We need a 10 x 50 pair of binoculars for people buying their first proper pair: garden birds, a football match, the moon. Plan on 100,000 a year. Factory cost has to stay under €16 so shops can sell at about €60. One finger must focus both eyes, with no more than 5 N, from 7 m out to the stars in at most 1.5 turns. A user who is 3 dioptres short-sighted should reach the stars without glasses, and one eye must correct by 2.5 dioptres either way. I want the full 50 mm of front glass working, a field of 80 m at 1,000 m, and the two pictures within 20 arcminutes of each other at the eye.

Eye spacing should run from 58 to 72 mm and stay put when you hold one half. Keep it under 750 g. With covers on and set near 65 mm, it goes in our 210 x 210 x 90 mm case. The front covers mustn't get lost. It takes a 1/4-20 UNC tripod screw with 10 mm of thread and our stock strap with 10 mm webbing. Keep dust out, but don't pay for waterproofing. It'll get left in cars at 60 °C.

People are rough. Allow 100 N on each strap end, 100 N sideways on the front of a barrel and 50 N pushing on one eyepiece; 20 N there mustn't shift focus by more than half a dioptre. At the end stops allow 6 N·m on the folding, 0.7 on the focusing and 1.5 on the single-eye correction. We assemble and mould plastics ourselves. Around us are the usual subcontractors: die casters, sheet-metal and extrusion shops, fastener makers, turners and millers, rubber moulders, platers, painters, printers and optical houses.

**Design reasoning**

**Fitting the light path into the case**

Ten times magnification needs an objective ten times as long in focus as the eyepiece. I take 185 mm and 18.5 mm. The eyepiece is two bought lenses of f 36 and f 27 with about 10.4 mm between their principal planes: 1/36 + 1/27 − 10.4/(36 × 27) gives 18.5 mm. Laid out straight, 185 mm plus some 36 mm from the image to the eyecup's rim is 221 mm. That is already over the 210 mm case, and the picture is still upside down. Prisms must fold the path and erect the image.

Roof prisms would allow straight barrels. A 52 mm lens in a 2 mm wall is 56 mm across, so even 58 mm eye spacing is just possible. But a roof edge must be ground to a few arcseconds, and €16 will not carry that. I choose two plain Porro prisms per side, crossed at 90°. They set the objectives 127 mm apart with the eyepieces at 67 mm.

The prisms are 20 and 23.5 mm wide. The first opening, 23.4 mm across, lies about 92 mm behind the objective, where a full beam measures 50 × (185 − 92)/185 = 25.1 mm. So only about 46.5 mm of the objective works. A prism that passed it all would hold about a third more glass. I kept the smaller one for cost, but that misses the brief: the 23.5 mm prism and its opening must be widened to pass 26 mm, as the longer way through glass brings the objective some 3 mm nearer. The barrel's spigot, now 34.5 mm inside, must pass about 37 mm, and the housing and the barrel's length have to be worked out again, to keep the focus range.

The field stop is 17 mm: 17/185 is 92 m at 1,000 m.

**Housings**

Each half is an ABS moulding with a shelf across its middle and a prism on each side of it. Die-cast aluminium would be stiffer, but a 1.5 mm aluminium wall weighs about twice a 1.8 mm ABS one and still needs machining. Cores draw from both ends and meet at the shelf. Separate ABS covers close the ends on lips, and the front cover carries the barrel on a keyed, cemented spigot.

Each prism sits in a pocket under a spring-steel clip. An M2 grub screw rocks it on a ledge to line up the pictures, and slow epoxy then sets round it. The clip alone could let the prism creep in a hot car.

**One axis, three jobs**

Separately focused eyepieces would be cheaper, but they fail the one-finger demand. A central wheel has to drive both through a bridge. The wheel, the hinge and the tripod socket all want the same axis, so a solid hinge pin is out. I use two brass bushes, one at each end, screwed into the right half's inner knuckles. The left half's outer knuckles turn on them. The wheel runs on their inner ends, the focus shaft slides through the rear one, and the front one is tapped for the tripod.

A four-start thread with 8 mm lead gives the 9 mm stroke in 1.125 turns. The brass nut is pressed between two ABS wheel cups. The shaft is stainless, cold-headed because of its 18 mm flange, then turned. A square keys it to the right bridge arm, whose sleeve rides on a guide tube round the eyepiece axis, so the shaft travels and cannot turn.

An 83 N spring holds both arms flat on that flange. One eyepiece, 38.8 mm from the axis, tips them at 83 × 9/(38.8 − 9) = 25 N. Beyond that the rear cap backs them after 0.3 mm.

A 13 N wave washer keeps the wheel from drifting. Its drag at the 18 mm rim is about 13 × 0.2 × (6.5 + 8.5)/18 = 2.2 N, before the thread and sleeves add theirs.

For the single-eye correction the right lens cell turns 65° each way in a thread of 6 mm lead, which is 1.08 mm. One dioptre takes 18.5²/1000 = 0.342 mm, so the range is 3.2 dioptres. A greased O-ring holds it.

**Friction and play in the hinge**

Two 83 N springs press on the front knuckle and one on the rear. Brass washers carry 166, 83 and 83 N at 8 mm mean radius. With friction of 0.2 that gives 0.53 N·m. Half the binoculars hanging from the hinge needs about 3.1 N × 0.065 m = 0.2 N·m.

The journals have 0.03 mm of play over a 52.4 mm span, which ten times magnification turns into about 20 arcminutes. A fitted tapered axle would remove it, but costs fitting time on every unit. Plain journals alone would miss the 20 arcminutes: with 11 from the correction thread and 9 from each sleeve they reach about 26. So a bowed leaf spring, in a pocket of each outer knuckle's bore, keeps the knuckle against one side of its journal with 15 N. The two springs' drag brings the hinge to about 0.6 N·m. Folding then pulls on it with 0.6/0.065 = 9 N and a half's weight adds 3, less than either spring gives. What remains is √(11² + 9² + 9²) = 17, or 29 with every play the same way: the pictures must still be measured while folding and focusing.

**Other pieces**

Grips, wheel band and eyecups are moulded EPDM. The front caps and the eyepiece guard are soft TPE, and each front cap has a tether moulded on. Lock rings are turned aluminium, clips and friction washers are stamped, and the rear hinge cap is die-cast zinc. ABS cells and bridge arms are moulded, then bored and threaded, because moulded draft would leave the lenses and sleeves loose. Lenses, prisms, screws, springs, O-rings and the front cap's stud are bought. Objectives are graded to 0.5 % in focal length and paired within 0.3 mm.

**Putting it together**

Bed and clip the prisms, then fit the covers, barrels and objectives. Set the finished wheel between the right half's arms and slide the left half on. Fit the rear leaf spring and bush, wind in the shaft, add its stop washer and screw from the front, then fit the front leaf spring and bush. The eyepiece assemblies slide onto the guide tubes and shaft. The sleeves centre the rear covers before their screws are drawn tight. Fit the rear cap, set the left cell to match the right one at zero and glue it, collimate before the prisms' epoxy sets, and glue the grips over the adjusting screws. The front caps, hinge cap and guard go on last.

**Check against the brief**

- Magnification: met, 10 times.
- Full 50 mm working: missed, about 46.5 mm, or some 13 % of the light.
- Field: met, 92 m against 80.
- Near focus: 7 m is not yet sure. It is 5.3 m nominal and about 6.2 m with the longest graded objective, but prisms 0.3 mm undersize as well would make it 7.1 m, so they need a closer limit that way too.
- Stars without glasses: to be tested. There is 2.3 mm beyond infinity, or 1.4 mm with the shortest objective, which is 4 dioptres. Prisms 0.3 mm oversize would take another 0.8 mm and leave less than 2, so their size needs a close tolerance.
- Turns: met, 1.125 of the 1.5 allowed. Finger force: about 3 N estimated, to be tested.
- Single-eye correction: 3.2 dioptres each way with equal objectives. A pair that differs by 0.3 mm takes 0.9 from one side and leaves 2.3, so the left cell must be set to suit before it is glued; to be tested.
- Picture alignment: to be tested. With the hinge's 20 arcminutes taken up by its leaf springs, correction thread 11 and each sleeve 9 combine to about 17, but to 29 with every play the same way. Those plays, 0.16 mm in all, must come down to under 0.1 mm before release, or be sprung out like the hinge's.
- Eye spacing: met, 56 to 74 mm for the 58 to 72 asked. Holding its setting: met by calculation, 0.6 N·m against 0.2; the feel is to be tested.
- Mass: met, 640 g as drawn against 750; the wider prisms add some 20 g of glass.
- Case: met, 190 wide, 77 high and 182 long, or 190 long with the focus fully out, in 210 x 210 x 90 mm.
- Front covers: met with the hinge cap on, tethered under it. On a tripod that cap is off, and on a plain neck only the tripod's fitting would keep the tethers. So the neck runs on past their soft eyes and ends in an 11.8 mm bead. Their 10.6 mm holes snap over it and must stretch by 11 % to come off; the pull that takes is to be tested. The front collar's 12 mm hole clears the bead, and a skirt on the hinge cap reaches past it to hold the eyes in place.
- Tripod: met, 15.8 mm of thread for a 10 mm screw. Strap: met, the slot is 11 mm wide at its narrow end.
- Strap load: not shown. The lug's bar, 2.4 by 6 mm over 11.2 mm, sees about 27 MPa as a simple beam under 10 mm webbing. Cool ABS yields at some 40, but the slot's corners, a weld line and a hot car all lower that. The bar must be worked out for 60 °C, thickened if it falls short, and tested.
- Barrel load: the spigot sees about 4 MPa with the load at the mouth. The cemented cover lip is to be tested.
- 20 N on an eyepiece: to be tested. The arms stay flat, and 0.05 mm of play in each of two threads makes 0.3 dioptre, but the plastic arm also bends. Half a dioptre is 0.17 mm, which leaves the arm 0.07 mm: its bending must be worked out, and the knuckle thickened if it comes to more.
- 50 N on an eyepiece: about 24 MPa where the arm thins to its knuckle; to be tested.
- Folding stops: 6 N·m is about 510 N on the shoulders, or 17 MPa if both arms share it; to be tested.
- Focusing stops: 0.7 N·m can make 550 N, which is 109 MPa in the M3 stop screw. The ABS round the square sees about 23 MPa, more at its corners; to be tested.
- Correction stops: 1.5 N·m puts 83 N on the ribs, about 19 MPa; to be tested.
- Dust: lips and greased sleeves, to be tested. There are no water seals.
- 60 °C: to be tested, chiefly for alignment.
- €16: not costed; it must be before release, with the tools spread over 100,000 a year. Porro prisms, ABS housings and the lack of seals all serve it; the wider prism and the hinge's two leaf springs work against it.

I have yet to draw the wider prism and spigot: the model below is still without them. I hold its release for both, and for the eyepieces' play and the costing named above.

design.py (build123d, millimetres) builds the pieces and their assembly, and ends with product, the parts list, where each made piece names the folder of its shop programs. Its other words: bodies: what moves as one, the first standing still; joins: how the copies of a body hold; joints: a tree, each at 0 in the pose drawn; holds_by: the pair that keeps a setting, or hand, or load; loose: taken away before the rest moves; lifted: off the floor for this move; stops: copies that meet at the end of a range; loops: pins that close a linkage; couples: gears, screws, belts and cables; order: each copy with the way it comes from, and how far; show: about six seconds of the product at work; in_place: wound, tied or threaded where it sits; limbs: a latch, tab or flap that bends as part of its piece; yearly: how many are made in a year; spec: the ratings, loads, sizes and flows of such a product. Part 1 of 2:

FILE: design.py
"""10 x 50 centre-focus Porro binoculars.

Pieces are drawn with Z along the hinge toward the eyes, Y up and X to the user's right.
Handed pieces are drawn for the right half and mirrored for the left.
"""
from functools import cache
from math import acos, asin, atan2, ceil, copysign, cos, degrees, floor, radians, sin, tan

from build123d import *


RIGHT, LEFT = 1, -1
DRAFT = 0.7
WALL = 2
THREAD_PLAY = 0.05  # end play of the greased focus and dioptre threads, taken off the male teeth
CUT = Mode.SUBTRACT


def polar(r, angle):
    return Vector(r * cos(radians(angle)), r * sin(radians(angle)))


# Light path: an objective of f 185 over an eyepiece of f 18.5 gives 10x; 46.5 mm of its beam enter the first prism
EYE = Vector(33.3, -20)  # eyepiece axis, from the hinge
PRISM_ANGLE = 38
FRONT_PRISM, REAR_PRISM = 20, 23.5  # width of each prism, and the step that it gives the beam
MIDDLE = EYE + polar(FRONT_PRISM, PRISM_ANGLE)
OBJECTIVE = MIDDLE + polar(REAR_PRISM, PRISM_ANGLE - 90)
SHELF_FRONT, SHELF_REAR = 5, 7
OPENINGS, ENTRY_D = ((EYE, 18), (MIDDLE, 19)), 23.4
APEX_FLAT, POST_OFFSET, POST_D, PILOT_D, PILOT_DEPTH = 1.5, 14.6, 4.4, 1.7, 8
POCKET_RIM, POCKET_PLAY, LEDGE, TILT_ROOM = 3, 0.3, 1.5, 0.2  # a prism rocks on a ledge until its bed of cement has set
GRUB_D, GRUB_LENGTH, GRUB_SINK, GRUB_THREAD, ACCESS_D = 2, 8, 9, 9, 3  # collimation screws, GRUB_SINK under the prism's apex
CLIP_T, CLIP_W, CLIP_R, CLIP_TAIL, CLIP_FOOT, CLIP_LEAF, CLIP_TIP, CLIP_HOLE = 0.4, 6, 1.6, 2.1, 3, 11, 2, 2.4
CLIP_DOWN, CLIP_UP = 15, 30
CLIP_DROP = CLIP_LEAF * sin(radians(CLIP_DOWN)) + (2 * CLIP_R + CLIP_T) * (1 - cos(radians(CLIP_DOWN)))

# Housing: a section over three circles, the nose round the eyepiece, and the back and the belly, which taper toward the eyes
HALF, NOSE_R, TAPER = 27.7, 19.5, 0.033
BACK, BACK_R, BELLY, BELLY_R = Vector(53, -17), 30, Vector(61.5, -27), 26
SKIN, ROOM_INSET, LIP_INSET, LIP = 1.2, 3, 1.8, 1.5
ARM_IN, ARM_OUT, ARM_SPLIT = 16, 26.2, 21
ARM_ROOT, ARM_FOOT = (37.5, 7.6), (14.5, -22)
KNUCKLE_R, SHOULDER_R, FOLD = 10.5, 12.5, 26  # the halves swing FOLD each way: eye spacing 56 to 74
WINDOW_END, WINDOW_MID = 24.5, 29.5
LUG_X, LUG_SLOT, LUG_W, LUG_LENGTH = 60.5, 11, 16, 6  # for 10 mm webbing
GRIP_EDGE, GRIP_SLANT, GRIP_CORNER, TONGUE_END = 36.8, 0.03, 7, 31.5
STUD_ROWS, STUD_COLUMNS, ROW_PITCH, COLUMN_PITCH, STUD_H, STUD_FROM = 20, 23, 2.05, 2.2, 1.1, 35.3
BADGE_L, BADGE_W, BADGE_COLUMN = 34, 8.5, 10.5

# Covers
FRONT_FACE, FRONT_PLATE, HEAD_SINK, SCREW_HOLE, WELL_D = -32.2, 2.5, 1.2, 2.4, 4.8
BROW_H, BROW_FROM, BROW_TO = 4, 34, 69
REAR_FACE, HOOD_TOP, HOOD_FROM, HOOD_TAPER = 32, 42.5, 33, 3.5
GUIDE_D, GUIDE_BORE, GUIDE_END, WELL_FLOOR = 30, 27, 47.5, HALF + 1.3
GUIDE_FIT = GUIDE_D - 0.05  # the guide tube in its greased sleeve, both cut true: the play is 9 arcmin at the eye
FRONT_SCREWS = Vector(26.4, -6.8), Vector(36, -37.5), Vector(73, 0)
REAR_SCREWS = Vector(62, 1.5), Vector(57, -43.5)

# Barrel and objective
SOCKET_D, BARREL_END, BARREL_BORE, KEY_W, KEY_H, BOND = 38, -25.5, 34.2, 3, 1, 0.15  # the barrel's keyed and cemented spigot
ROOT_D, MOUTH_D, CONE_END, MOUTH = 44.5, 60, -79, -97.5
SLANT, SLANT_TOWARD = 6, 70  # the mouth is cut on a slant, longest toward the top
RINGS, RING_PITCH, FIRST_RING = 3, 2, -82.4
OBJECTIVE_D, CLEAR_D, OBJECTIVE_SEAT, OBJECTIVE_FACE = 52, 50, -81, -88
RING_D, RING_END_FACE = 55, -92.5
CAP_D, CAP_TAPER, CAP_GRIP, CAP_FLARE, CAP_RIM, CAP_END = 63.5, 2, 1.3, 61, -88.7, -99.7
TETHER_W, TETHER_T, TETHER_EYE, TETHER_TWIST, TETHER_OUT, TETHER_DROP, TETHER_BENDS = 9, 1.5, 15.5, -18, 19, 15, (17, 10)
TETHER_SLOT, SLOT_W, SLOT_AT = 8, 1.5, (12.7, -0.6)
FLOOR = OBJECTIVE.Y - CAP_D / 2
LUG_EYE = Vector(LUG_X, FLOOR + 4)

# Hinge
JOURNAL_D, BUSH_THREAD, FINE_PITCH, BUSH_NECK, BUSH_RELIEF = 14, 12, 0.75, 10.8, 1.3  # four turns in the knuckle, which strip at 2 kN
JOURNAL_FIT = JOURNAL_D - 0.03  # a close greased fit in the reamed knuckles keeps the two halves parallel
SPIGOT_D, SPIGOT_HOLE, SPIGOT_END = 10.4, 10.6, 12.3
WASHER_T, WASHER_BORE, WASHER_D, WASHER_RIM, WAVE_T, WAVE_GAP, FORK_PLAY = 0.6, 14.2, 18, 0.4, 0.6, 1, 0.3
BUSH_SEAT, BUSH_HEAD = ARM_SPLIT - WASHER_T / 2, ARM_OUT + WASHER_T + WAVE_GAP + WAVE_T
FORK = {-1: BUSH_SEAT + WASHER_T, 1: BUSH_SEAT + WASHER_T + FORK_PLAY}  # inner faces of the outer knuckles, front and rear
LEAF_L, LEAF_W, LEAF_T, LEAF_ROOM, LEAF_MID = 8.6, 4.4, 0.25, 1, (FORK[1] + ARM_OUT) / 2  # leaf springs in the outer knuckles take up the journals' play
HEAD_D, HEAD_NECK_D, HEAD_TOP, SPANNER_D, SPANNER_R, SPANNER_DEPTH = 18, 17, BUSH_HEAD + 2.3, 1.6, 7.1, 1.4
COLLAR_D, COLLAR_FLOOR, REAR_COLLAR = 21.3, 1.2, 35.5
FRONT_COLLAR = HEAD_TOP + COLLAR_FLOOR
BEAD_D, BEAD = 11.8, FRONT_COLLAR + 2 * TETHER_T  # the tethers' eyes snap over a bead, which keeps them when the hinge cap is off
NECK_END = BEAD + 1.6  # the front hinge cap seats on the bush, and its skirt only touches the tethers' eyes
TRIPOD_D, TRIPOD_PITCH, TRIPOD_DRILL = 6.35, 1.27, 5.1  # tripod socket 1/4-20 UNC
FRONT_CAP_D, REAR_CAP_D, CAP_DOME, CAP_RIBS = 22, 26, 3.8, 12
STOP_BORE, STUD_LENGTH, STUD_COLLAR, STUD_HEX, REAR_CAP_SEAT = 9, 8, 9, 11, 1.6

# Focus: four starts, lead 8; the stroke runs from 2.3 mm beyond infinity to 5.3 m
SHAFT_D, LEAD, STARTS, FOCUS_IN, FOCUS_OUT = 8, 8, 4, 1.5, 7.5
NUT_D, NUT_BORE, NUT_GROOVE, NUT_LENGTH = 13, 6.2, 8.2, 12
SHAFT_FIT, SHAFT_ROOT, SHAFT_NECK, PIVOT_D, SQUARE, M3_DEPTH, STOP_WASHER = SHAFT_D - 0.04, 6, 5.9, 7, 4.8, 7, 0.8
WHEEL_D, WHEEL_HALF, BAND_HALF, BAND_SEAT = 36, 15, 11.5, 33
HUB_D, HUB_END, LIGHT_D, LIGHT_GAP = 14, 15.8, 20, 1.2  # a light wave washer lies round the wheel's hub, which stops it from being crushed
WHEEL_MID = HUB_END - ARM_IN
RIBS, RIB_L, RIB_W, RIB_H, RIB_ROW = 18, 7.8, 2.4, 0.5, 5.1
NUT_FRONT, NUT_REAR = WHEEL_MID - NUT_LENGTH / 2, WHEEL_MID + NUT_LENGTH / 2
SHAFT_TIP, SHAFT_THREAD_END, SHAFT_SHANK = NUT_FRONT - FOCUS_OUT, 10, 14
BRIDGE_FRONT, BRIDGE_T, BRIDGE_KNUCKLE, BRIDGE_SHOULDER, BRIDGE_GAP = REAR_COLLAR + FOCUS_IN, 8, 11.7, 13.5, 15
BRIDGE_MID, BRIDGE_REAR = BRIDGE_FRONT + BRIDGE_T / 2, BRIDGE_FRONT + BRIDGE_T
# A spring of 83 N holds both arms flat on the shaft's flange, up to 25 N on one eyecup; beyond that the cap backs them
SHAFT_FLANGE, FLANGE_FRONT, END_PLAY = 18, BRIDGE_FRONT - 2.5, 0.3
BUSH_END = FLANGE_FRONT - FOCUS_IN
SHAFT_END, SQUARE_FROM, CAP_RECESS = BRIDGE_REAR + END_PLAY, BRIDGE_MID - 0.3, WASHER_T + WAVE_GAP - END_PLAY
BRIDGE_RING, SLEEVE_D, SLEEVE_FRONT, SLEEVE_END, POINTER = 19, 34.4, 33.8, 62.3, 71

# Eyepiece: 65 degrees on a lead of 6 move the lenses 1.08 mm, which is 3 dioptres
DIOPTRE_D, DIOPTRE_BORE, DIOPTRE_LEAD, DIOPTRE_STARTS, DIOPTRE_SWING = 29.6, 28.2, 6, 3, 65
DIOPTRE_ROOT, DIOPTRE_GROOVE, DIOPTRE_FROM, DIOPTRE_TO = DIOPTRE_BORE - 0.06, 29.8, 50.5, 56.5  # the root centres the cell
DRAG_BORE, DRAG_GROOVE = 31, 28.3  # they squeeze a greased O-ring by a tenth
FIELD_STOP, FIELD_D, CELL_NOSE, CELL_END, O_RING = 37.5, 17, 26.4, 68.5, 60.3  # field 92 m at 1000 m
LENS_D, LENS_CLEAR, FIELD_LENS, FIELD_EDGE, EYE_LENS, EYE_EDGE, LOCK_THREAD = 24, 22, 48.5, 1.5, 60, 3.5, 26
LENS_BORE, SPACER_BEVEL = LENS_D + 0.05, 0.2  # the cell is bored parallel, so that the view stays put as the dioptre ring turns
CELL_COLLAR, LOCK_SEAT, LOCK_FACE = DIOPTRE_TO + 1.5, EYE_LENS + EYE_EDGE, CELL_END - 0.3
LOCK_MINOR, LOCK_END, LOCK_RUN_OUT, NOTCH_W, NOTCH_DEPTH = LOCK_THREAD - 0.8, LOCK_SEAT - 0.5, LOCK_SEAT - 1.8, 1.5, 1
SKIRT_D, SKIRT_BORE, SKIRT_FRONT, FLUTE_D, FLUTE_FRONT, FLANGE, RING_END, RING_SEAT = 41.5, 38.6, 46.5, 43.5, 52, 63.8, 65.3, 29.8
FLUTES, RIDGES, RIDGE_PITCH = 10, 5, 2.9
EYECUP_D, EYECUP_END, EYECUP_GROOVE, EYECUP_LIP = 40.5, 74, 28.6, 1.8  # the rim stands 4 short of the exit pupil
GUARD_D, GUARD_FRONT, GUARD_WEB, GUARD_END, GUARD_FLOOR, GUARD_GRIP, LOOP_OUT, LOOP_W = 43.2, 65.8, 8.2, 79.8, 1.5, 1, 5, 19
WEB_TOP, WEB_ARCH, WEB_RIBS = ((24, 17.8), (0, 22)), ((16, 9.5), (0, 17.3)), (7, 12.5)  # end and crown of each arc


def lean(depth):
    return abs(depth) * tan(radians(DRAFT))


def handed(part, side):
    return part if side == RIGHT else part.mirror(Plane.YZ)


def turned(*outline):
    """A solid of revolution about Z from (diameter, z) corners; a third number rounds the corner."""
    with BuildPart() as part:
        with BuildSketch(Plane.XZ) as profile:
            Polygon(*[(d / 2, z) for d, z, *_ in outline], align=None)
            for d, z, r in [corner for corner in outline if len(corner) == 3]:
                fillet(profile.vertices().sort_by_distance((d / 2, z))[0], r)
        revolve(axis=Axis.Z)
    return part.part


def tube(bore, d, z0, z1):
    return turned((bore, z0), (d, z0), (d, z1), (bore, z1))


def peg(at, d, tip, root):
    """A drafted post or core pin, d across at its tip."""
    return turned((0, tip), (d, tip), (d + 2 * lean(root - tip), root), (0, root)).moved(Location(at))


def fin(d0, d1, angle, root, tip, width=2.5):
    """A drafted rib along Z, between two diameters."""
    with BuildPart() as part:
        with BuildSketch(Plane.XY.offset(root)), PolarLocations((d0 + d1) / 4, 1, angle):
            Rectangle((d1 - d0) / 2, width)
        extrude(amount=tip - root, taper=DRAFT)
    return part.part


def helix_grooves(d0, d1, lead, starts, z0, z1, male):
    """The grooves of a right-hand square thread from z0 to z1; a male groove and a female tooth cross +X at z = 0."""
    pitch = lead / starts
    half, phase = (pitch / 4 + THREAD_PLAY / 2, 0) if male else (pitch / 4, pitch / 2)
    groove = Face(Wire.make_polygon([(d0 / 2, 0, -half), (d1 / 2, 0, -half), (d1 / 2, 0, half), (d0 / 2, 0, half)]))
    turn = Solid.sweep(groove, Edge.make_helix(lead, lead, d0 / 2), is_frenet=True)
    return [turn.moved(Pos(0, 0, phase + k * pitch)) for k in range(floor((z0 - lead - phase) / pitch), ceil((z1 - phase) / pitch) + 1)]


def circles(z):
    """Centre and radius of the housing's nose, belly and back at z."""
    return (EYE + (0, 0, z), NOSE_R), *[(at + (-TAPER * z, 0, z), r - TAPER * z) for at, r in ((BELLY, BELLY_R), (BACK, BACK_R))]


def bearing(way):
    return degrees(atan2(way.Y, way.X))


def contour(z, inset=0.0):
    """The housing's outline at z: round the nose, under the belly and over the back."""
    rounds, edges = circles(z), []
    pairs = list(zip(rounds, rounds[1:] + rounds[:1]))
    normals = [bearing(b - a) - degrees(acos((ra - rb) / (b - a).length)) for (a, ra), (b, rb) in pairs]
    for ((a, ra), (b, rb)), start, end in zip(pairs, normals[-1:] + normals, normals):
        arc = [a + polar(ra - inset, start + (end - start) % 360 * share) for share in (0, 0.5, 1)]
        edges += [Edge.make_three_point_arc(*arc), Edge.make_line(arc[2], b + polar(rb - inset, end))]
    return Wire(edges)


def section(z, inset=0.0):
    return Face(contour(z, inset))


def hull(inset, half=HALF):
    return Solid.make_loft([contour(z, inset) for z in (-half, half)], ruled=True)


# Each prism's seat: X along the prism, Y toward its clip's post, Z toward its apex
FRONT_SEAT = Plane((EYE + MIDDLE) / 2 + (0, 0, SHELF_FRONT), polar(-1, PRISM_ANGLE), (0, 0, -1))
REAR_SEAT = Plane((MIDDLE + OBJECTIVE) / 2 + (0, 0, SHELF_REAR), polar(1, PRISM_ANGLE - 90), (0, 0, 1))
SEATS = (FRONT_SEAT, FRONT_PRISM), (REAR_SEAT, REAR_PRISM)
POSTS = [seat.from_local_coords((0, POST_OFFSET, width - APEX_FLAT + CLIP_DROP)) for seat, width in SEATS]
# Each collimation screw's tip on the prism's side, with Z outward through the clip's post and the wall.
# A straight driver reaches the front one through the window beside the wheel, and the rear one from the back
GRUBS = [Plane(seat.from_local_coords((0, width / 2, width - GRUB_SINK)), z_dir=seat.y_dir) for seat, width in SEATS]


@cache
def skin(proud, gap):
    """The grip's wrap round the housing, clear of the silver frame, the arms and the lug."""
    end = ARM_OUT - gap
    with BuildPart() as part:
        add(hull(-proud, end))
        add(hull(SKIN), mode=CUT)
        with BuildSketch(Plane.XZ.offset(-ARM_FOOT[1] + 0.5 + gap)) as frame:
            Rectangle(2 * (GRIP_EDGE + 2 * GRIP_CORNER), 2 * HALF)
            with BuildSketch(mode=Mode.PRIVATE) as panel:
                Polygon(*[(GRIP_EDGE + gap + GRIP_SLANT * z, z) for z in (end + 0.1, -end - 0.1)], (90, -end - 0.1), (90, end + 0.1), align=None)
                fillet(panel.vertices(), GRIP_CORNER)
            add(panel.sketch, mode=CUT)
            Rectangle(2 * (TONGUE_END - gap), 2 * (ARM_IN - 0.3 - gap), mode=CUT)
        extrude(amount=-50, mode=CUT)
        with Locations((LUG_X, FLOOR, HALF)):
            Box(LUG_W + 1 + 2 * gap, 30, 2 * (LUG_LENGTH + 0.5 + gap), mode=CUT)
    return part.part


ARM = (0, 0), polar(SHOULDER_R, FOLD / 2 - 90), ARM_FOOT, EYE, ARM_ROOT, polar(SHOULDER_R, 90 - FOLD / 2)


def arm_pocket(z, grow=0.0):
    """The core in a hinge arm's outer face."""
    with BuildPart() as part:
        with BuildSketch(Plane.XY.offset(z)):
            Polygon(*ARM, align=None)
            offset(amount=-WALL - 1)
            Circle(SHOULDER_R + 1.5, mode=CUT)
            add(section(z, -1.3), mode=CUT)
            offset(amount=1 + grow)
        extrude(amount=(ARM_IN + 2.5 - grow - ARM_OUT) * z / ARM_OUT, taper=DRAFT)
    return part.part


def screw_post(tip, rib, way=None):
    """A screw post on the shelf, tied to the wall by a rib so wide, which runs the given or the shortest way."""
    with BuildPart() as part:
        with BuildSketch(Plane.XY.offset(tip.Z)), Locations((tip.X, tip.Y)):
            Circle(POST_D / 2)
            toward = bearing(way or contour(tip.Z).closest_points(Vertex(tip))[0] - tip)
            Rectangle(3 * POST_D, rib, rotation=toward, align=(Align.MIN, Align.CENTER))
        extrude(amount=SHELF_FRONT + 1 - tip.Z, taper=-DRAFT)
        add(hull(ROOM_INSET - 0.4, 2 * HALF), mode=Mode.INTERSECT)
    return part.part


@cache
def housing_shell():
    with BuildPart() as part:
        add(hull(0))
        for end in (-1, 1):
            extrude(section(end * HALF, LIP_INSET), LIP, dir=(0, 0, end))
        # hinge arms, and the web between them with its arched window
        with BuildSketch(Plane.XY.offset(ARM_IN), Plane.XY.offset(-ARM_OUT)):
            Polygon(*ARM, align=None)
        extrude(amount=ARM_OUT - ARM_IN)
        with BuildPart(mode=Mode.PRIVATE) as web:
            with BuildSketch():
                Polygon(ARM[-1], ARM[-1] - (0, WALL), Vector(ARM_ROOT) - (0, WALL), ARM_ROOT, align=None)
            extrude(amount=ARM_IN, both=True)
            with BuildSketch(Plane.XZ):
                with BuildLine():
                    Polyline((WINDOW_END, ARM_IN), (0, ARM_IN), (0, -ARM_IN), (WINDOW_END, -ARM_IN))
                    ThreePointArc((WINDOW_END, -ARM_IN), (WINDOW_MID, 0), (WINDOW_END, ARM_IN))
                make_face()
            extrude(amount=-20, mode=CUT)
        add(web.part)
        add(skin(0.5, 0), mode=CUT)
        add([arm_pocket(z) for z in (-ARM_OUT, ARM_OUT)], mode=CUT)
        # strap lug
        with BuildSketch(Plane.XY.offset(HALF)):
            with Locations((LUG_X, FLOOR)):
                RectangleRounded(LUG_W, 12, 3, align=(Align.CENTER, Align.MIN))
        extrude(amount=-LUG_LENGTH)
        with BuildSketch(Plane.XY.offset(HALF)):
            with Locations(LUG_EYE):
                RectangleRounded(LUG_SLOT + 0.2, 3.2, 1)
        extrude(amount=-LUG_LENGTH, taper=1, mode=CUT)
        # the rooms before and behind the shelf
        loft([section(SHELF_FRONT, ROOM_INSET + 0.5), section(-HALF - LIP, ROOM_INSET)], mode=CUT)
        extrude(section(HALF + LIP, ROOM_INSET), SHELF_REAR - HALF - LIP, taper=DRAFT, mode=CUT)
        # prism pockets: the screw holds the prism against the far rim, and the floor is sunk but for a ledge there
        for seat, width in SEATS:
            with BuildSketch(seat), Locations((0, POCKET_PLAY / 2)):
                SlotCenterToCenter(width, width + POCKET_PLAY + 2.5)
                pocket = SlotCenterToCenter(width, width + POCKET_PLAY, mode=CUT)
            extrude(amount=POCKET_RIM)
            with BuildSketch(seat):
                add(pocket)
                with Locations((0, -width / 2)):
                    Rectangle(2 * width, 2 * LEDGE, mode=CUT)
            extrude(amount=-TILT_ROOM, mode=CUT)
        for at, d in OPENINGS:
            with Locations(at + (0, 0, SHELF_REAR)):
                Cylinder(d / 2, 10, mode=CUT)
        with Locations(OBJECTIVE + (0, 0, SHELF_REAR)):  # flared like the objective's beam
            Cone(ENTRY_D / 2 + 0.8, ENTRY_D / 2, 5, align=(Align.CENTER, Align.CENTER, Align.MAX), mode=CUT)
        # posts for the covers, and for the clips with a fence that keeps each from turning
        posts = [(at + (0, 0, FRONT_FACE + FRONT_PLATE), POST_D) for at in FRONT_SCREWS] + [(at + (0, 0, HALF), 1.5) for at in REAR_SCREWS]
        for tip, (seat, _) in zip(POSTS, SEATS):
            posts.append((tip, POST_D, seat.y_dir))
            with Locations(Plane(tip + seat.y_dir * (CLIP_TAIL + 0.1), seat.x_dir, seat.z_dir)):
                Box(POST_D, 1.5, 2, align=(Align.CENTER, Align.MIN, Align.CENTER))
        for tip, *rib in posts:
            add(screw_post(tip, *rib))
            add(peg((tip.X, tip.Y), PILOT_D, tip.Z - copysign(PILOT_DEPTH, tip.Z), tip.Z), mode=CUT)
    return part.part

@cache
def make_housing(side, machined=True):
    """The right housing has the inner knuckles, which are tapped; the left has the outer ones, which are reamed."""
    bore = BUSH_THREAD if side == RIGHT else JOURNAL_D
    with BuildPart() as part:
        add(housing_shell())
        for end, fork in FORK.items():
            own, other = ((ARM_IN, BUSH_SEAT), (BUSH_SEAT, ARM_OUT)) if side == RIGHT else ((fork, ARM_OUT), (ARM_IN, fork))
            add(peg((0, 0), 2 * KNUCKLE_R + 1, end * other[0], end * other[1]), mode=CUT)
            with BuildSketch(Plane.XY.offset(end * own[0])):
                Circle(KNUCKLE_R)
                Rectangle(3, 2 * KNUCKLE_R, align=(Align.MIN, Align.CENTER))
            extrude(amount=end * (own[1] - own[0]))
            add(peg((0, 0), bore - 1.5, end * own[0], end * HALF), mode=CUT)
            # a bevel leads the wheel's spring or the inner knuckles in, and a rim holds the greased washer meanwhile
            bevel = turned((WASHER_D + 0.4, end * own[0]), (2 * KNUCKLE_R + 0.6, end * own[0]), (2 * KNUCKLE_R + 0.6, end * (own[0] + 1)))
            add(bevel.split(Plane.YZ.offset(-3), Keep.BOTTOM), mode=CUT)
            if side == RIGHT:
                add(tube(WASHER_D + 0.2, 2 * KNUCKLE_R, end * BUSH_SEAT, end * (BUSH_SEAT + WASHER_RIM)))
            else:  # the leaf spring's pocket, on the arm's side of the bore
                with BuildSketch(Plane.XY.offset(end * own[0])):
                    Rectangle(JOURNAL_D / 2 + LEAF_ROOM, LEAF_L + 0.4, align=(Align.MIN, Align.CENTER))
                extrude(amount=end * (HALF - own[0]), taper=-DRAFT, mode=CUT)
        if machined:
            Cylinder(bore / 2, 2 * HALF, mode=CUT)
            with Locations(*GRUBS):
                add(turned((0, 0), (GRUB_D, 0), (GRUB_D, GRUB_THREAD - 0.3), (ACCESS_D, GRUB_THREAD), (ACCESS_D, 14), (0, 14)), mode=CUT)
    return handed(part.part, side)


def on_grip(column, z):
    """A plane on the grip's face, so many stud columns from the edge of the field."""
    outline = contour(z)
    share = 1 - (STUD_FROM + (column + 0.5) * COLUMN_PITCH) / outline.length
    along = -(outline % share)
    return Plane(outline @ share, along, (-along.Y, along.X, TAPER * (1 - along.Y)))

@cache
def make_grip(side):
    if side == LEFT:
        return handed(make_grip(RIGHT), side)
    with BuildPart() as stud:
        with BuildSketch(Plane.XY.offset(-0.1)):
            Rectangle(COLUMN_PITCH - 0.1, ROW_PITCH - 0.1)
        loft([*stud.pending_faces, Vertex(0, 0, STUD_H)], ruled=True)
    with BuildPart() as badge:
        with BuildSketch(on_grip(BADGE_COLUMN, 0).offset(-0.7)) as oval:
            SlotOverall(BADGE_L, BADGE_W, rotation=90)
        extrude(amount=1.5)
        fillet(badge.faces().sort_by(Axis(on_grip(BADGE_COLUMN, 0).location))[-1].edges(), 0.4)
        with BuildSketch(on_grip(BADGE_COLUMN, 0).offset(0.4)):
            SlotOverall(BADGE_L - 2, BADGE_W - 2, rotation=90)
        extrude(amount=1, mode=CUT)
    rows = [(row - (STUD_ROWS - 1) / 2) * ROW_PITCH for row in range(STUD_ROWS)]
    spots = [on_grip(column, z) for column in range(STUD_COLUMNS) for z in rows
             if not oval.sketch_local.faces()[0].is_inside(((column - BADGE_COLUMN) * COLUMN_PITCH, z))]
    with BuildPart() as part:
        add(skin(0, 0.1))
        add(badge.part)
        with Locations(*spots):
            add(stud.part)
    return part.part


def brow(inset):
    """The crest of the front cover over the barrel: high at its outer end, and bevelled along the top."""
    with BuildPart() as part:
        base = section(-HALF, 1.6 + inset).moved(Pos(0, 0, FRONT_FACE + HALF + 1 + inset))
        extrude(base, -BROW_H - 1, taper=8)
        with BuildSketch(Plane.XZ.offset(-OBJECTIVE.Y - 8 - inset)):
            with BuildLine():
                top = FRONT_FACE - BROW_H + inset
                crest = TangentArc((BROW_TO - inset - 0.7, top), (BROW_FROM + inset, FRONT_FACE + inset), tangent=(-1, 0))
                Polyline(crest @ 1, crest @ 1 + (0, 4), (BROW_TO - inset + 0.7, FRONT_FACE + inset + 4), crest @ 0)
            make_face()
        extrude(amount=-40, mode=Mode.INTERSECT)
        add(turned((0, -HALF), (ROOT_D + 2 * inset - 1, -HALF), (ROOT_D + 2 * inset + 4, -42), (0, -42)).moved(Location(OBJECTIVE)), mode=CUT)
        split(bisect_by=Plane((0, 11.5 - inset, FRONT_FACE + inset), z_dir=(0, 0.55, -0.85)), keep=Keep.BOTTOM)
    return part.part


@cache
def make_front_cover(side):
    with BuildPart() as part:
        extrude(section(-HALF), FRONT_FACE + HALF, taper=3)
        fillet(part.faces().sort_by(Axis.Z)[0].edges(), 3)
        add(brow(0))
        extrude(section(-HALF, LIP_INSET - 0.15), FRONT_FACE + FRONT_PLATE + HALF, mode=CUT)
        add(brow(1.6), mode=CUT)
        add(peg(OBJECTIVE, SOCKET_D + 4.4, BARREL_END, FRONT_FACE + 1))  # carries the barrel, as the housing's core could not draw past such a ring
        add(peg(OBJECTIVE, SOCKET_D, BARREL_END, FRONT_FACE), mode=CUT)
        with Locations(OBJECTIVE):  # the keyway sets the slant of the barrel's mouth
            add(fin(SOCKET_D - 2, SOCKET_D + 2 * KEY_H + 2 * BOND, SLANT_TOWARD, FRONT_FACE, BARREL_END, KEY_W + BOND), mode=CUT)
        with Locations(Plane.XY.offset(FRONT_FACE).reverse()):
            with Locations(*[Plane.XY.reverse().to_local_coords(at) for at in FRONT_SCREWS]):
                CounterBoreHole(SCREW_HOLE / 2, WELL_D / 2, HEAD_SINK, FRONT_PLATE + 0.1)
    return handed(part.part, side)


def bridge_outline():
    """Corners of a bridge arm: its two shoulders, and the tangents from them to the eyepiece's ring."""
    corners = []
    for way in (-1, 1):
        shoulder = polar(BRIDGE_SHOULDER, way * (90 - BRIDGE_GAP))
        reach = EYE - shoulder
        normal = bearing(reach) + way * (90 + degrees(asin(BRIDGE_RING / reach.length)))
        corners += [shoulder, EYE + polar(BRIDGE_RING, normal)][::-way]
    return (0, 0), *corners[:2], EYE, *corners[2:]


def hood(inset):
    """The rear cover's form: a low plate round the eyepiece, and a faceted hood over the prism."""
    centre, r = circles(HALF)[2]
    with BuildPart() as part:
        extrude(section(HALF, inset), HOOD_TOP - HALF - inset, taper=HOOD_TAPER)
        for angle, z, slope in (90, 34, 33), (22, 37.5, 38):
            normal = polar(cos(radians(slope)), angle) + (0, 0, sin(radians(slope)))
            edge = centre + polar(r - (z - HALF) * tan(radians(HOOD_TAPER)), angle) + (0, 0, z - HALF)
            split(bisect_by=Plane(edge, z_dir=normal).offset(-inset), keep=Keep.BOTTOM)
        split(bisect_by=Plane((50, 0, HOOD_TOP), z_dir=(-1, 0, 4)).offset(-inset), keep=Keep.BOTTOM)
        add(peg(EYE, 2 * (BRIDGE_RING + 1.4 + inset), REAR_FACE - inset, HOOD_TOP), mode=CUT)  # room for the bridge arm
        with BuildSketch(Plane.XZ):
            Polygon((0, REAR_FACE - inset), (HOOD_FROM + inset, REAR_FACE - inset), (HOOD_FROM + inset + 1.5, HOOD_TOP), (0, HOOD_TOP), align=None)
        extrude(amount=60, both=True, mode=CUT)
    return part.part


@cache
def make_rear_cover(side, stock=0.0):
    with BuildPart() as part:
        add(hood(0))
        add(hood(LIP_INSET - 0.2), mode=CUT)
        with Locations(EYE):
            add(turned((0, REAR_FACE - 1), (GUIDE_FIT + 2.5 * stock, REAR_FACE - 1), (GUIDE_FIT + stock, GUIDE_END - 0.5 - stock), (GUIDE_FIT - 0.5, GUIDE_END), (0, GUIDE_END)))
        add(peg(EYE, GUIDE_BORE, GUIDE_END, HALF), mode=CUT)
        for at in REAR_SCREWS:
            add(peg(at, WELL_D + 2.6, HALF, HOOD_TOP).intersect(hood(0.8)))
            add([peg(at, WELL_D, WELL_FLOOR, HOOD_TOP), peg(at, SCREW_HOLE, HALF, HOOD_TOP)], mode=CUT)
    return handed(part.part, side)


def slanted(z, toward=0, at=Vector()):
    """A plane through the barrel's axis at z, parallel to its mouth."""
    return Plane(at + (0, 0, z), z_dir=polar(tan(radians(SLANT)), toward) + (0, 0, 1))


@cache
def make_barrel():
    """Drawn with its key and the long side of its mouth toward +X."""
    spigot, bore, beyond = SOCKET_D - BOND, RING_D + BOND, MOUTH - 5
    with BuildPart() as rib:  # seats and centres the objective
        with BuildSketch(Plane.XZ):
            wall, edge, clear, front = MOUTH_D / 2 - 2, OBJECTIVE_D / 2 + 0.05, CLEAR_D / 2, OBJECTIVE_FACE + 2
            Polygon((wall, front), (wall, CONE_END), (clear, CONE_END + 18), (clear - 0.3, CONE_END + 18), (clear, OBJECTIVE_SEAT), (edge, OBJECTIVE_SEAT), (edge + 0.06, front), align=None)
        extrude(amount=1, both=True)
        with BuildSketch(Plane.YZ):
            Polygon((-0.5, MOUTH), (0.5, MOUTH), (0.9, CONE_END + 19), (-0.9, CONE_END + 19), align=None)
        extrude(amount=MOUTH_D, mode=Mode.INTERSECT)
    with BuildPart() as part:
        add(turned((BARREL_BORE, BARREL_END), (spigot, BARREL_END, 0.5), (spigot + 2 * lean(FRONT_FACE - BARREL_END), FRONT_FACE), (ROOT_D, FRONT_FACE),
                   (MOUTH_D, CONE_END, 40), (MOUTH_D, beyond), (bore + 2 * lean(beyond - OBJECTIVE_FACE), beyond), (bore - 2 * lean(CONE_END - OBJECTIVE_FACE), CONE_END),
                   (ROOT_D - 4, FRONT_FACE - WALL), (BARREL_BORE + 0.3, FRONT_FACE - WALL)))
        add(fin(SOCKET_D - 2, SOCKET_D + 2 * KEY_H, 0, FRONT_FACE, BARREL_END - 1.5, KEY_W))
        split(bisect_by=slanted(MOUTH), keep=Keep.TOP)
        fillet(part.faces().sort_by(Axis.Z)[0].outer_wire().edges(), 0.8)
        with Locations(*[slanted(FIRST_RING - ring * RING_PITCH) for ring in range(RINGS)]):
            add(turned((MOUTH_D - 0.9, 0), (MOUTH_D + 1.1, 0.9), (MOUTH_D + 1.1, -0.9)), mode=CUT)
        with PolarLocations(0, 12):
            add(rib.part)
    return part.part


def lens(d, clear, z, edge, front_r, rear_r):
    """A lens with flat rims to seat on; its edge starts at z."""
    with BuildPart() as part:
        with BuildSketch(Plane.XZ):
            with BuildLine():
                rim = Polyline((clear / 2, z), (d / 2, z), (d / 2, z + edge), (clear / 2, z + edge))
                front, rear = [r - (r * r - clear * clear / 4) ** 0.5 for r in (front_r, rear_r)]
                axis = Line((0, z - front), (0, z + edge + rear))
                TangentArc(axis @ 0, rim @ 0, tangent=(1, 0))
                TangentArc(axis @ 1, rim @ 1, tangent=(1, 0))
            make_face()
        revolve(axis=Axis.Z)
    return part.part


def make_objective_ring():
    """Pushed home on the lens and cemented."""
    return turned((CLEAR_D, OBJECTIVE_FACE), (RING_D, OBJECTIVE_FACE, 0.4), (RING_D + 2 * lean(RING_END_FACE - OBJECTIVE_FACE), RING_END_FACE), (CLEAR_D + 1.5, RING_END_FACE))


def make_lock_ring():
    """Threaded, with two notches for the key."""
    with BuildPart() as part:
        add(turned((LENS_CLEAR, LOCK_SEAT), (LOCK_THREAD - 1, LOCK_SEAT), (LOCK_THREAD, LOCK_SEAT + 0.5), (LOCK_THREAD, LOCK_FACE), (LENS_CLEAR, LOCK_FACE)))
        with Locations((0, 0, LOCK_FACE)):
            Box(LOCK_THREAD + 1, NOTCH_W, 2 * NOTCH_DEPTH, mode=CUT)
    return part.part


def make_prism(width):
    with BuildPart() as part:
        with BuildSketch():
            SlotCenterToCenter(width, width)
        extrude(amount=width - APEX_FLAT)
        with BuildSketch(Plane.XZ):
            Polygon((-width - 0.3, 0), (width + 0.3, 0), (0, width + 0.3), align=None)
        extrude(amount=width, both=True, mode=Mode.INTERSECT)
    return part.part


def make_prism_clip():
    with BuildPart() as part:
        with BuildSketch(Plane.XZ):
            with BuildLine():
                foot = Line((-CLIP_TAIL, CLIP_T / 2), (CLIP_FOOT, CLIP_T / 2))
                knee = JernArc(foot @ 1, foot % 1, CLIP_R + CLIP_T / 2, -CLIP_DOWN)
                leaf = PolarLine(knee @ 1, CLIP_LEAF, -CLIP_DOWN)
                nose = JernArc(leaf @ 1, leaf % 1, CLIP_R + CLIP_T / 2, CLIP_UP)
                PolarLine(nose @ 1, CLIP_TIP, CLIP_UP - CLIP_DOWN)
            trace(line_width=CLIP_T)
        extrude(amount=CLIP_W / 2, both=True)
        Hole(CLIP_HOLE / 2)
    return part.part


def tether_line(side):
    """The middle of the tether, from the cap to the hinge; the left eye lies on the collar, and the right eye on the left one."""
    start, eye = CAP_RIM + 0.6, -FRONT_COLLAR - TETHER_T * (1.5 if side == RIGHT else 0.5)
    with BuildLine() as line:  # straight between its bends, so that it draws from the mould
        FilletPolyline((OBJECTIVE.length - CAP_D / 2 + 5, start), (TETHER_OUT + 0.8, start), (TETHER_OUT - 0.8, eye), (0, eye), radius=TETHER_BENDS)
    return line.wire(), start, eye


def cap_form(d, rim, end, taper=0.0):
    """A cone on the objective's axis, between two slanted faces."""
    with BuildPart() as part:
        add(turned((0, rim + 4), (d, rim + 4), (d - taper, end - 4), (0, end - 4)).moved(Location(OBJECTIVE)))
        split(bisect_by=slanted(rim, SLANT_TOWARD, OBJECTIVE), keep=Keep.BOTTOM)
        split(bisect_by=slanted(end, SLANT_TOWARD, OBJECTIVE), keep=Keep.TOP)
    return part.part


def make_objective_cap(side):
    line, start, eye = tether_line(side)
    with BuildPart() as tether:
        with BuildSketch(Plane.XZ):
            add(Face(line.offset_2d(TETHER_T / 2)))
        extrude(amount=30, both=True)
        with BuildSketch(Plane.ZY):  # it climbs from the cap's side to the hinge
            climb = (start - 2, -TETHER_DROP), (start + 1, -TETHER_DROP), (eye - 1, 0), (eye + 2, 0)
            Polygon(*[(z, y - TETHER_W / 2) for z, y in climb], *[(z, y + TETHER_W / 2) for z, y in climb[::-1]], align=None)
        extrude(amount=50, both=True, mode=Mode.INTERSECT)
        with BuildSketch(Plane.XY.offset(eye)), Locations(SLOT_AT):
            SlotOverall(TETHER_SLOT, SLOT_W)
        extrude(amount=TETHER_BENDS[1], both=True, mode=CUT)
    with BuildPart() as part:
        add(cap_form(CAP_D, CAP_RIM, CAP_END, CAP_TAPER))
        fillet(part.edges().sort_by(Axis.Z)[0], 2.8)
        add([tether.part.rotate(Axis.Z, TETHER_TWIST), tube(0, TETHER_EYE, eye - TETHER_T / 2, eye + TETHER_T / 2)])
        add([cap_form(MOUTH_D - CAP_GRIP, CAP_RIM + 3, MOUTH), tube(0, SPIGOT_HOLE, eye - 2, eye + 2)], mode=CUT)
        with Locations(slanted(CAP_RIM, SLANT_TOWARD, OBJECTIVE)):  # the flared mouth leads the barrel in
            add(turned((0, 1), (CAP_FLARE + 1, 1), (CAP_FLARE - 4, -4), (0, -4)), mode=CUT)
    return handed(part.part, side)


# The outside of both hinge bushes, from the wheel outward
BUSH = ((SPIGOT_D - 0.6, SPIGOT_END), (SPIGOT_D, SPIGOT_END + 0.3), (SPIGOT_D, ARM_IN + 0.1), (BUSH_THREAD - 1, ARM_IN + 0.1), (BUSH_THREAD, ARM_IN + 0.6),
        (BUSH_THREAD, BUSH_SEAT), (JOURNAL_FIT - 0.6, BUSH_SEAT), (JOURNAL_FIT, BUSH_SEAT + 0.3), (JOURNAL_FIT, BUSH_HEAD), (HEAD_NECK_D, BUSH_HEAD), (HEAD_NECK_D, BUSH_HEAD + 1.3),
        (HEAD_D, BUSH_HEAD + 1.3), (HEAD_D, HEAD_TOP - 0.5), (HEAD_D - 0.6, HEAD_TOP))
FRONT_NECK = (SPIGOT_D, HEAD_TOP), (SPIGOT_D, BEAD), (BEAD_D, BEAD), (BEAD_D, BEAD + 0.6), (SPIGOT_D, NECK_END)
REAR_NECK = (SPIGOT_D, HEAD_TOP), (SPIGOT_D, BUSH_END)


def bush(*neck_and_bore):
    with BuildPart() as part:
        add(turned(*BUSH, *neck_and_bore))
        add(tube(BUSH_NECK, BUSH_THREAD + 1, BUSH_SEAT - BUSH_RELIEF, BUSH_SEAT), mode=CUT)
        with Locations((0, 0, HEAD_TOP)), PolarLocations(SPANNER_R, 2):
            Cylinder(SPANNER_D / 2, 2 * SPANNER_DEPTH, mode=CUT)
    return part.part


def make_front_bush():
    return bush(*FRONT_NECK, (TRIPOD_D, NECK_END), (TRIPOD_D, BUSH_SEAT), (STOP_BORE, BUSH_SEAT - 0.6), (STOP_BORE, SPIGOT_END))


def make_rear_bush():
    return bush(*REAR_NECK, (SHAFT_D, BUSH_END), (SHAFT_D, SPIGOT_END))


def collar(end):
    """Its bead snaps under the bush's head; the rear one runs on as a skirt round the shaft's flange."""
    rim, bead, bore = ARM_OUT + 0.3, BUSH_HEAD + 1.3, HEAD_D + 0.15
    hole = SPIGOT_HOLE if end > FRONT_COLLAR else BEAD_D + 0.2  # the front one goes on over the neck's bead
    with BuildPart() as part:
        add(turned((bore + 0.5, rim), (COLLAR_D, rim), (COLLAR_D - 2 * lean(end - rim), end, 0.5), (hole, end), (hole, HEAD_TOP),
                   (bore - 0.1, HEAD_TOP), (bore, bead + 0.05), (HEAD_D - 0.7, bead - 0.2), (HEAD_D - 0.7, bead - 0.4), (bore + 0.2, BUSH_HEAD)))
        if end > FRONT_COLLAR:
            add(peg((0, 0), SHAFT_FLANGE + 0.6, FRONT_COLLAR, end), mode=CUT)
    return part.part


def make_front_collar():
    return collar(FRONT_COLLAR)


def make_rear_collar():
    return collar(REAR_COLLAR - 0.1)


def cap_stud():
    """A bought insert, 1/4-20 UNC: its collar seats on the bush, and its hexagon takes the cap's torque."""
    with BuildPart() as part:
        add(turned((0, 1), (STUD_COLLAR, 1), (STUD_COLLAR, 0), (TRIPOD_D, 0), (TRIPOD_D, 0.8 - STUD_LENGTH), (TRIPOD_D - 1.6, -STUD_LENGTH), (0, -STUD_LENGTH)))
        with BuildSketch(Plane.XY.offset(1)):
            RegularPolygon(STUD_HEX / 2, 6, major_radius=False)
        extrude(amount=1.5)
    return part.part


def make_front_cap():
    """Its skirt reaches past the neck's bead to the tethers' eyes."""
    skirt = FRONT_COLLAR + 2 * TETHER_T - NECK_END
    with BuildPart() as part:
        add(turned((0, CAP_DOME), (13, CAP_DOME), (FRONT_CAP_D - 0.1, 1.7, 0.6), (FRONT_CAP_D, 0), (TETHER_EYE, 0), (TETHER_EYE - 0.1, skirt),
                   (BEAD_D + 0.5, skirt), (BEAD_D + 0.4, 0), (0, 0)))
        with BuildSketch(Plane.XY.offset(1.5)), PolarLocations(8.2, CAP_RIBS):
            SlotOverall(3, 1.8)
        extrude(amount=2, taper=8)
        add(cap_stud(), mode=CUT)
    return part.part


def make_rear_cap():
    with BuildPart() as part:
        add(turned((3.6, 0), (HUB_D - 0.3, 0), (HUB_D, CAP_RECESS), (WASHER_D + 0.4, CAP_RECESS), (WASHER_D + 0.7, 0), (REAR_CAP_D, 0),
                   (REAR_CAP_D - 0.2, 3.2, 0.8), (6.7, 3.8), (6.3, REAR_CAP_SEAT), (3.3, REAR_CAP_SEAT)))
        with Locations((0, 0, 2.8)), PolarLocations(REAR_CAP_D / 2 - 1.5, 5, 180 - POINTER - FOLD, 2 * FOLD, endpoint=True):
            Box(4, 0.5, 2, align=(Align.CENTER, Align.CENTER, Align.MIN), mode=CUT)  # eye-spacing ticks
    return part.part


def make_friction_washer():
    return tube(WASHER_BORE, WASHER_D, 0, WASHER_T)

def make_hinge_leaf():
    """Bowed toward the journal, and drawn as the journal holds it."""
    crown, foot = JOURNAL_D / 2 + LEAF_T / 2, JOURNAL_D / 2 + LEAF_ROOM - LEAF_T / 2
    with BuildPart() as part:
        with BuildSketch():
            with BuildLine():
                ThreePointArc((foot, -LEAF_L / 2), (crown, 0), (foot, LEAF_L / 2))
            trace(line_width=LEAF_T)
        extrude(amount=LEAF_W / 2, both=True)
    return part.part


def make_wheel_cup():
    seat, end = NUT_LENGTH / 2, WHEEL_HALF - WALL
    with BuildPart() as part:
        add(turned((NUT_D, 0), (NUT_D + 3.6, 0), (NUT_D + 4, end), (BAND_SEAT - 3.8, end), (BAND_SEAT - 3.4, 0), (BAND_SEAT - 0.3, 0), (BAND_SEAT, BAND_HALF),
                   (WHEEL_D - 0.5, BAND_HALF), (WHEEL_D - 0.7, WHEEL_HALF, 1.8), (HUB_D, WHEEL_HALF), (HUB_D - 0.1, HUB_END), (SPIGOT_D + 0.15, HUB_END),
                   (SPIGOT_D + 0.35, seat), (NUT_D - 0.11, seat)))
    return part.part


def make_wheel_band():
    with BuildPart() as rib:
        with BuildSketch(Plane.YZ.offset(WHEEL_D / 2 - 0.3)):
            SlotOverall(RIB_L, RIB_W, rotation=90)
        extrude(amount=RIB_H + 0.3)
        fillet(rib.faces().sort_by(Axis.X)[-1].edges(), 0.35)
    with BuildPart() as part:
        add(tube(BAND_SEAT - 0.3, WHEEL_D, -BAND_HALF, BAND_HALF))
        with Locations((0, 0, -RIB_ROW), (0, 0, RIB_ROW)), PolarLocations(0, RIBS, 90):
            add(rib.part)
    return part.part


# The turned ends of the nut and the shaft
NUT_ENDS = [((NUT_D - 1, z), (NUT_D, z + way * 0.8)) for z, way in ((NUT_FRONT, 1), (NUT_REAR, -1))]
SHAFT_LEAD_IN = (SHAFT_FIT - 1, SHAFT_TIP), (SHAFT_FIT, SHAFT_TIP + 0.5)
PIVOT = (PIVOT_D - 0.7, SHAFT_END), (PIVOT_D - 0.1, SHAFT_END - 0.3), (PIVOT_D - 0.1, BRIDGE_FRONT), (SHAFT_FLANGE, BRIDGE_FRONT)


def make_focus_nut():
    """The knurl that bites into the wheel cups is drawn plain"""
    with BuildPart() as part:
        add(turned((NUT_BORE, NUT_FRONT), *NUT_ENDS[0], *NUT_ENDS[1][::-1], (NUT_BORE, NUT_REAR)))
        for groove in helix_grooves(NUT_BORE - 1, NUT_GROOVE, LEAD, STARTS, NUT_FRONT, NUT_REAR, male=False):
            add(groove, mode=CUT)
    return part.part

def make_focus_shaft():
    with BuildPart() as part:
        add(turned((0, SHAFT_TIP), *SHAFT_LEAD_IN, (SHAFT_FIT, SHAFT_THREAD_END), (0, SHAFT_THREAD_END)))
        for groove in helix_grooves(SHAFT_ROOT, SHAFT_D + 1, LEAD, STARTS, SHAFT_TIP, SHAFT_THREAD_END, male=True):
            add(groove, mode=CUT)
        add(turned((0, SHAFT_THREAD_END), (SHAFT_NECK, SHAFT_THREAD_END), (SHAFT_NECK, SHAFT_SHANK), (SHAFT_FIT, SHAFT_SHANK),
                   (SHAFT_FIT, FLANGE_FRONT), (SHAFT_FLANGE, FLANGE_FRONT), *PIVOT[::-1], (0, SHAFT_END)))
        with BuildSketch(Plane.XY.offset(SQUARE_FROM)):
            Circle(PIVOT_D)
            Rectangle(SQUARE, SQUARE, mode=CUT)
        extrude(amount=BRIDGE_T, mode=CUT)
        for end, way in (SHAFT_TIP, 1), (SHAFT_END, -1):  # tapped M3
            add([tube(0, 3, end, end + way * M3_DEPTH), tube(0, 2.5, end, end + way * (M3_DEPTH + 1.5))], mode=CUT)
    return part.part


# The sleeve's bore before and behind its thread, which is chamfered at both ends so that no feather edge is left
GUIDE_SEAT = (GUIDE_D, SLEEVE_FRONT), (GUIDE_D, DIOPTRE_FROM - 1.1), (DIOPTRE_BORE, DIOPTRE_FROM + 0.9)
DRAG_SEAT = (DIOPTRE_BORE, DIOPTRE_TO - 0.9), (GUIDE_D, DIOPTRE_TO), (DRAG_BORE, DIOPTRE_TO), (DRAG_BORE, SLEEVE_END - 0.4), (DRAG_BORE + 0.6, SLEEVE_END)
CORES_MEET = DIOPTRE_FROM + 1.3


def make_bridge_arm(side, machined=True):
    """The left arm pivots on the shaft; the right one, behind it, sits on the square, which takes the wheel's torque at the stops."""
    own, other = (BRIDGE_REAR, BRIDGE_FRONT)[::side]
    with BuildPart() as part:
        with BuildSketch(Plane.XY.offset(BRIDGE_FRONT)):
            Polygon(*bridge_outline(), align=None)
            with Locations(EYE):
                Circle(BRIDGE_RING)
        extrude(amount=BRIDGE_T, taper=DRAFT)
        with BuildSketch(Plane.XY.offset(BRIDGE_FRONT)):
            Polygon(*bridge_outline(), align=None)
            offset(amount=-2.4)
            Circle(BRIDGE_KNUCKLE + 2.8, mode=CUT)
            with Locations(EYE):
                Circle(SLEEVE_D / 2 + 1.1, mode=CUT)
            Polygon((0, -1.7), EYE - (0, 1.7), EYE + (0, 1.7), (0, 1.7), align=None, mode=CUT)
            offset(amount=0.8)
        extrude(amount=BRIDGE_T - WALL, taper=DRAFT, mode=CUT)
        add(peg((0, 0), 2 * BRIDGE_KNUCKLE + 0.5, BRIDGE_MID, other), mode=CUT)
        add(peg((0, 0), 2 * BRIDGE_KNUCKLE - 0.1, *sorted((own, BRIDGE_MID), reverse=True)))
        with BuildSketch(Plane.XY.offset(own)):
            if side == RIGHT:
                Rectangle(SQUARE + 0.24, SQUARE + 0.24)
            else:
                Circle(PIVOT_D / 2 + 0.07)
        extrude(amount=BRIDGE_MID - own, taper=DRAFT, mode=CUT)
        with Locations(EYE):
            add(turned((0, SLEEVE_FRONT), (SLEEVE_D - 0.2, SLEEVE_FRONT, 0.5), (SLEEVE_D, BRIDGE_FRONT), (SLEEVE_D, BRIDGE_REAR), (2 * BRIDGE_RING - 0.8, BRIDGE_REAR),
                       (SLEEVE_D + 0.2, BRIDGE_REAR + 2.5), (SLEEVE_D - 0.2, SLEEVE_END), (0, SLEEVE_END)))
            moulded = ((GUIDE_D - 0.3, SLEEVE_FRONT), (GUIDE_D - 0.7, DIOPTRE_FROM - 1.5), (DIOPTRE_BORE - 0.8, CORES_MEET),
                       (DIOPTRE_BORE - 0.6, DIOPTRE_TO + 0.3), (DRAG_BORE - 0.8, DIOPTRE_TO + 0.3), (DRAG_BORE - 0.6, SLEEVE_END))
            add(turned((0, SLEEVE_FRONT), *(GUIDE_SEAT + DRAG_SEAT if machined else moulded), (0, SLEEVE_END)), mode=CUT)
            for way in (-1, 1):  # dioptre stops
                add(fin(SLEEVE_D - 1, SKIRT_BORE - 1, -90 + way * (DIOPTRE_SWING + 7.4), BRIDGE_REAR - 1, DIOPTRE_TO))
        if side == RIGHT:
            with Locations(EYE + (0, -BRIDGE_RING, BRIDGE_REAR)):
                Box(0.6, 1.2, BRIDGE_T, mode=CUT)  # dioptre index
        else:
            add(fin(2 * BRIDGE_SHOULDER - 2, 2 * BRIDGE_SHOULDER + 2, POINTER, BRIDGE_FRONT, BRIDGE_REAR + 2, 1.6))  # eye-spacing pointer
            add(peg((0, 0), REAR_CAP_D + 0.3, BRIDGE_REAR, BRIDGE_REAR + 3), mode=CUT)
            mirror(about=Plane.YZ, mode=Mode.REPLACE)
        with Locations((side * EYE.X, EYE.Y)):
            for groove in helix_grooves(DIOPTRE_BORE - 1, DIOPTRE_GROOVE, DIOPTRE_LEAD, DIOPTRE_STARTS, DIOPTRE_FROM, DIOPTRE_TO, male=False) * machined:
                add(groove, mode=CUT)
    return part.part


# The cell's bore for both lenses, with its lead-in
LENS_SEAT = (LOCK_MINOR, LOCK_RUN_OUT), (LENS_BORE, LOCK_RUN_OUT - 0.3), (LENS_BORE, FIELD_LENS)


@cache
def make_eyepiece_cell(machined=True):
    collar_d, neck = DRAG_BORE - 0.4, DIOPTRE_BORE - 0.4
    moulded = (LOCK_MINOR - 0.4, CELL_END), (LENS_BORE - 0.3, LOCK_RUN_OUT), (LENS_BORE - 0.55, FIELD_LENS)
    bore = ((LOCK_THREAD, CELL_END), (LOCK_THREAD, LOCK_END), (LOCK_MINOR, LOCK_END), *LENS_SEAT) if machined else moulded
    with BuildPart() as part:
        add(tube(0, DIOPTRE_D, DIOPTRE_FROM, DIOPTRE_TO - 1))
        chamfer(part.edges().filter_by(GeomType.CIRCLE), 0.7)
        for groove in helix_grooves(DIOPTRE_ROOT, DIOPTRE_D + 1, DIOPTRE_LEAD, DIOPTRE_STARTS, DIOPTRE_FROM, DIOPTRE_TO - 1, male=True) * machined:
            add(groove, mode=CUT)
        add(turned((0, FIELD_STOP), (CELL_NOSE, FIELD_STOP, 0.5), (CELL_NOSE, DIOPTRE_FROM), (neck, DIOPTRE_FROM), (neck, CELL_COLLAR), (collar_d, CELL_COLLAR),
                   (collar_d, FLANGE), (RING_SEAT - 0.1, FLANGE), (RING_SEAT - 0.1, CELL_END, 0.5), (0, CELL_END)))
        add(turned((0, CELL_END), *bore, (LENS_CLEAR, FIELD_LENS), (LENS_CLEAR - 0.3, FIELD_STOP + 1.5),
                   (FIELD_D + 2, FIELD_STOP + 1.5), (FIELD_D, FIELD_STOP + 0.5), (FIELD_D, FIELD_STOP), (0, FIELD_STOP)), mode=CUT)
        add([tube(DRAG_GROOVE, 40, O_RING - 1, O_RING + 1), tube(EYECUP_GROOVE, 40, RING_END, RING_END + EYECUP_LIP)], mode=CUT)
    return part.part


def make_lens_spacer():
    front = FIELD_LENS + FIELD_EDGE
    return turned((LENS_CLEAR - 0.25, front), (LENS_D - 0.3, front), (LENS_D - 0.1, EYE_LENS), (LENS_CLEAR - 0.1, EYE_LENS), (LENS_CLEAR - 0.44, EYE_LENS - SPACER_BEVEL))
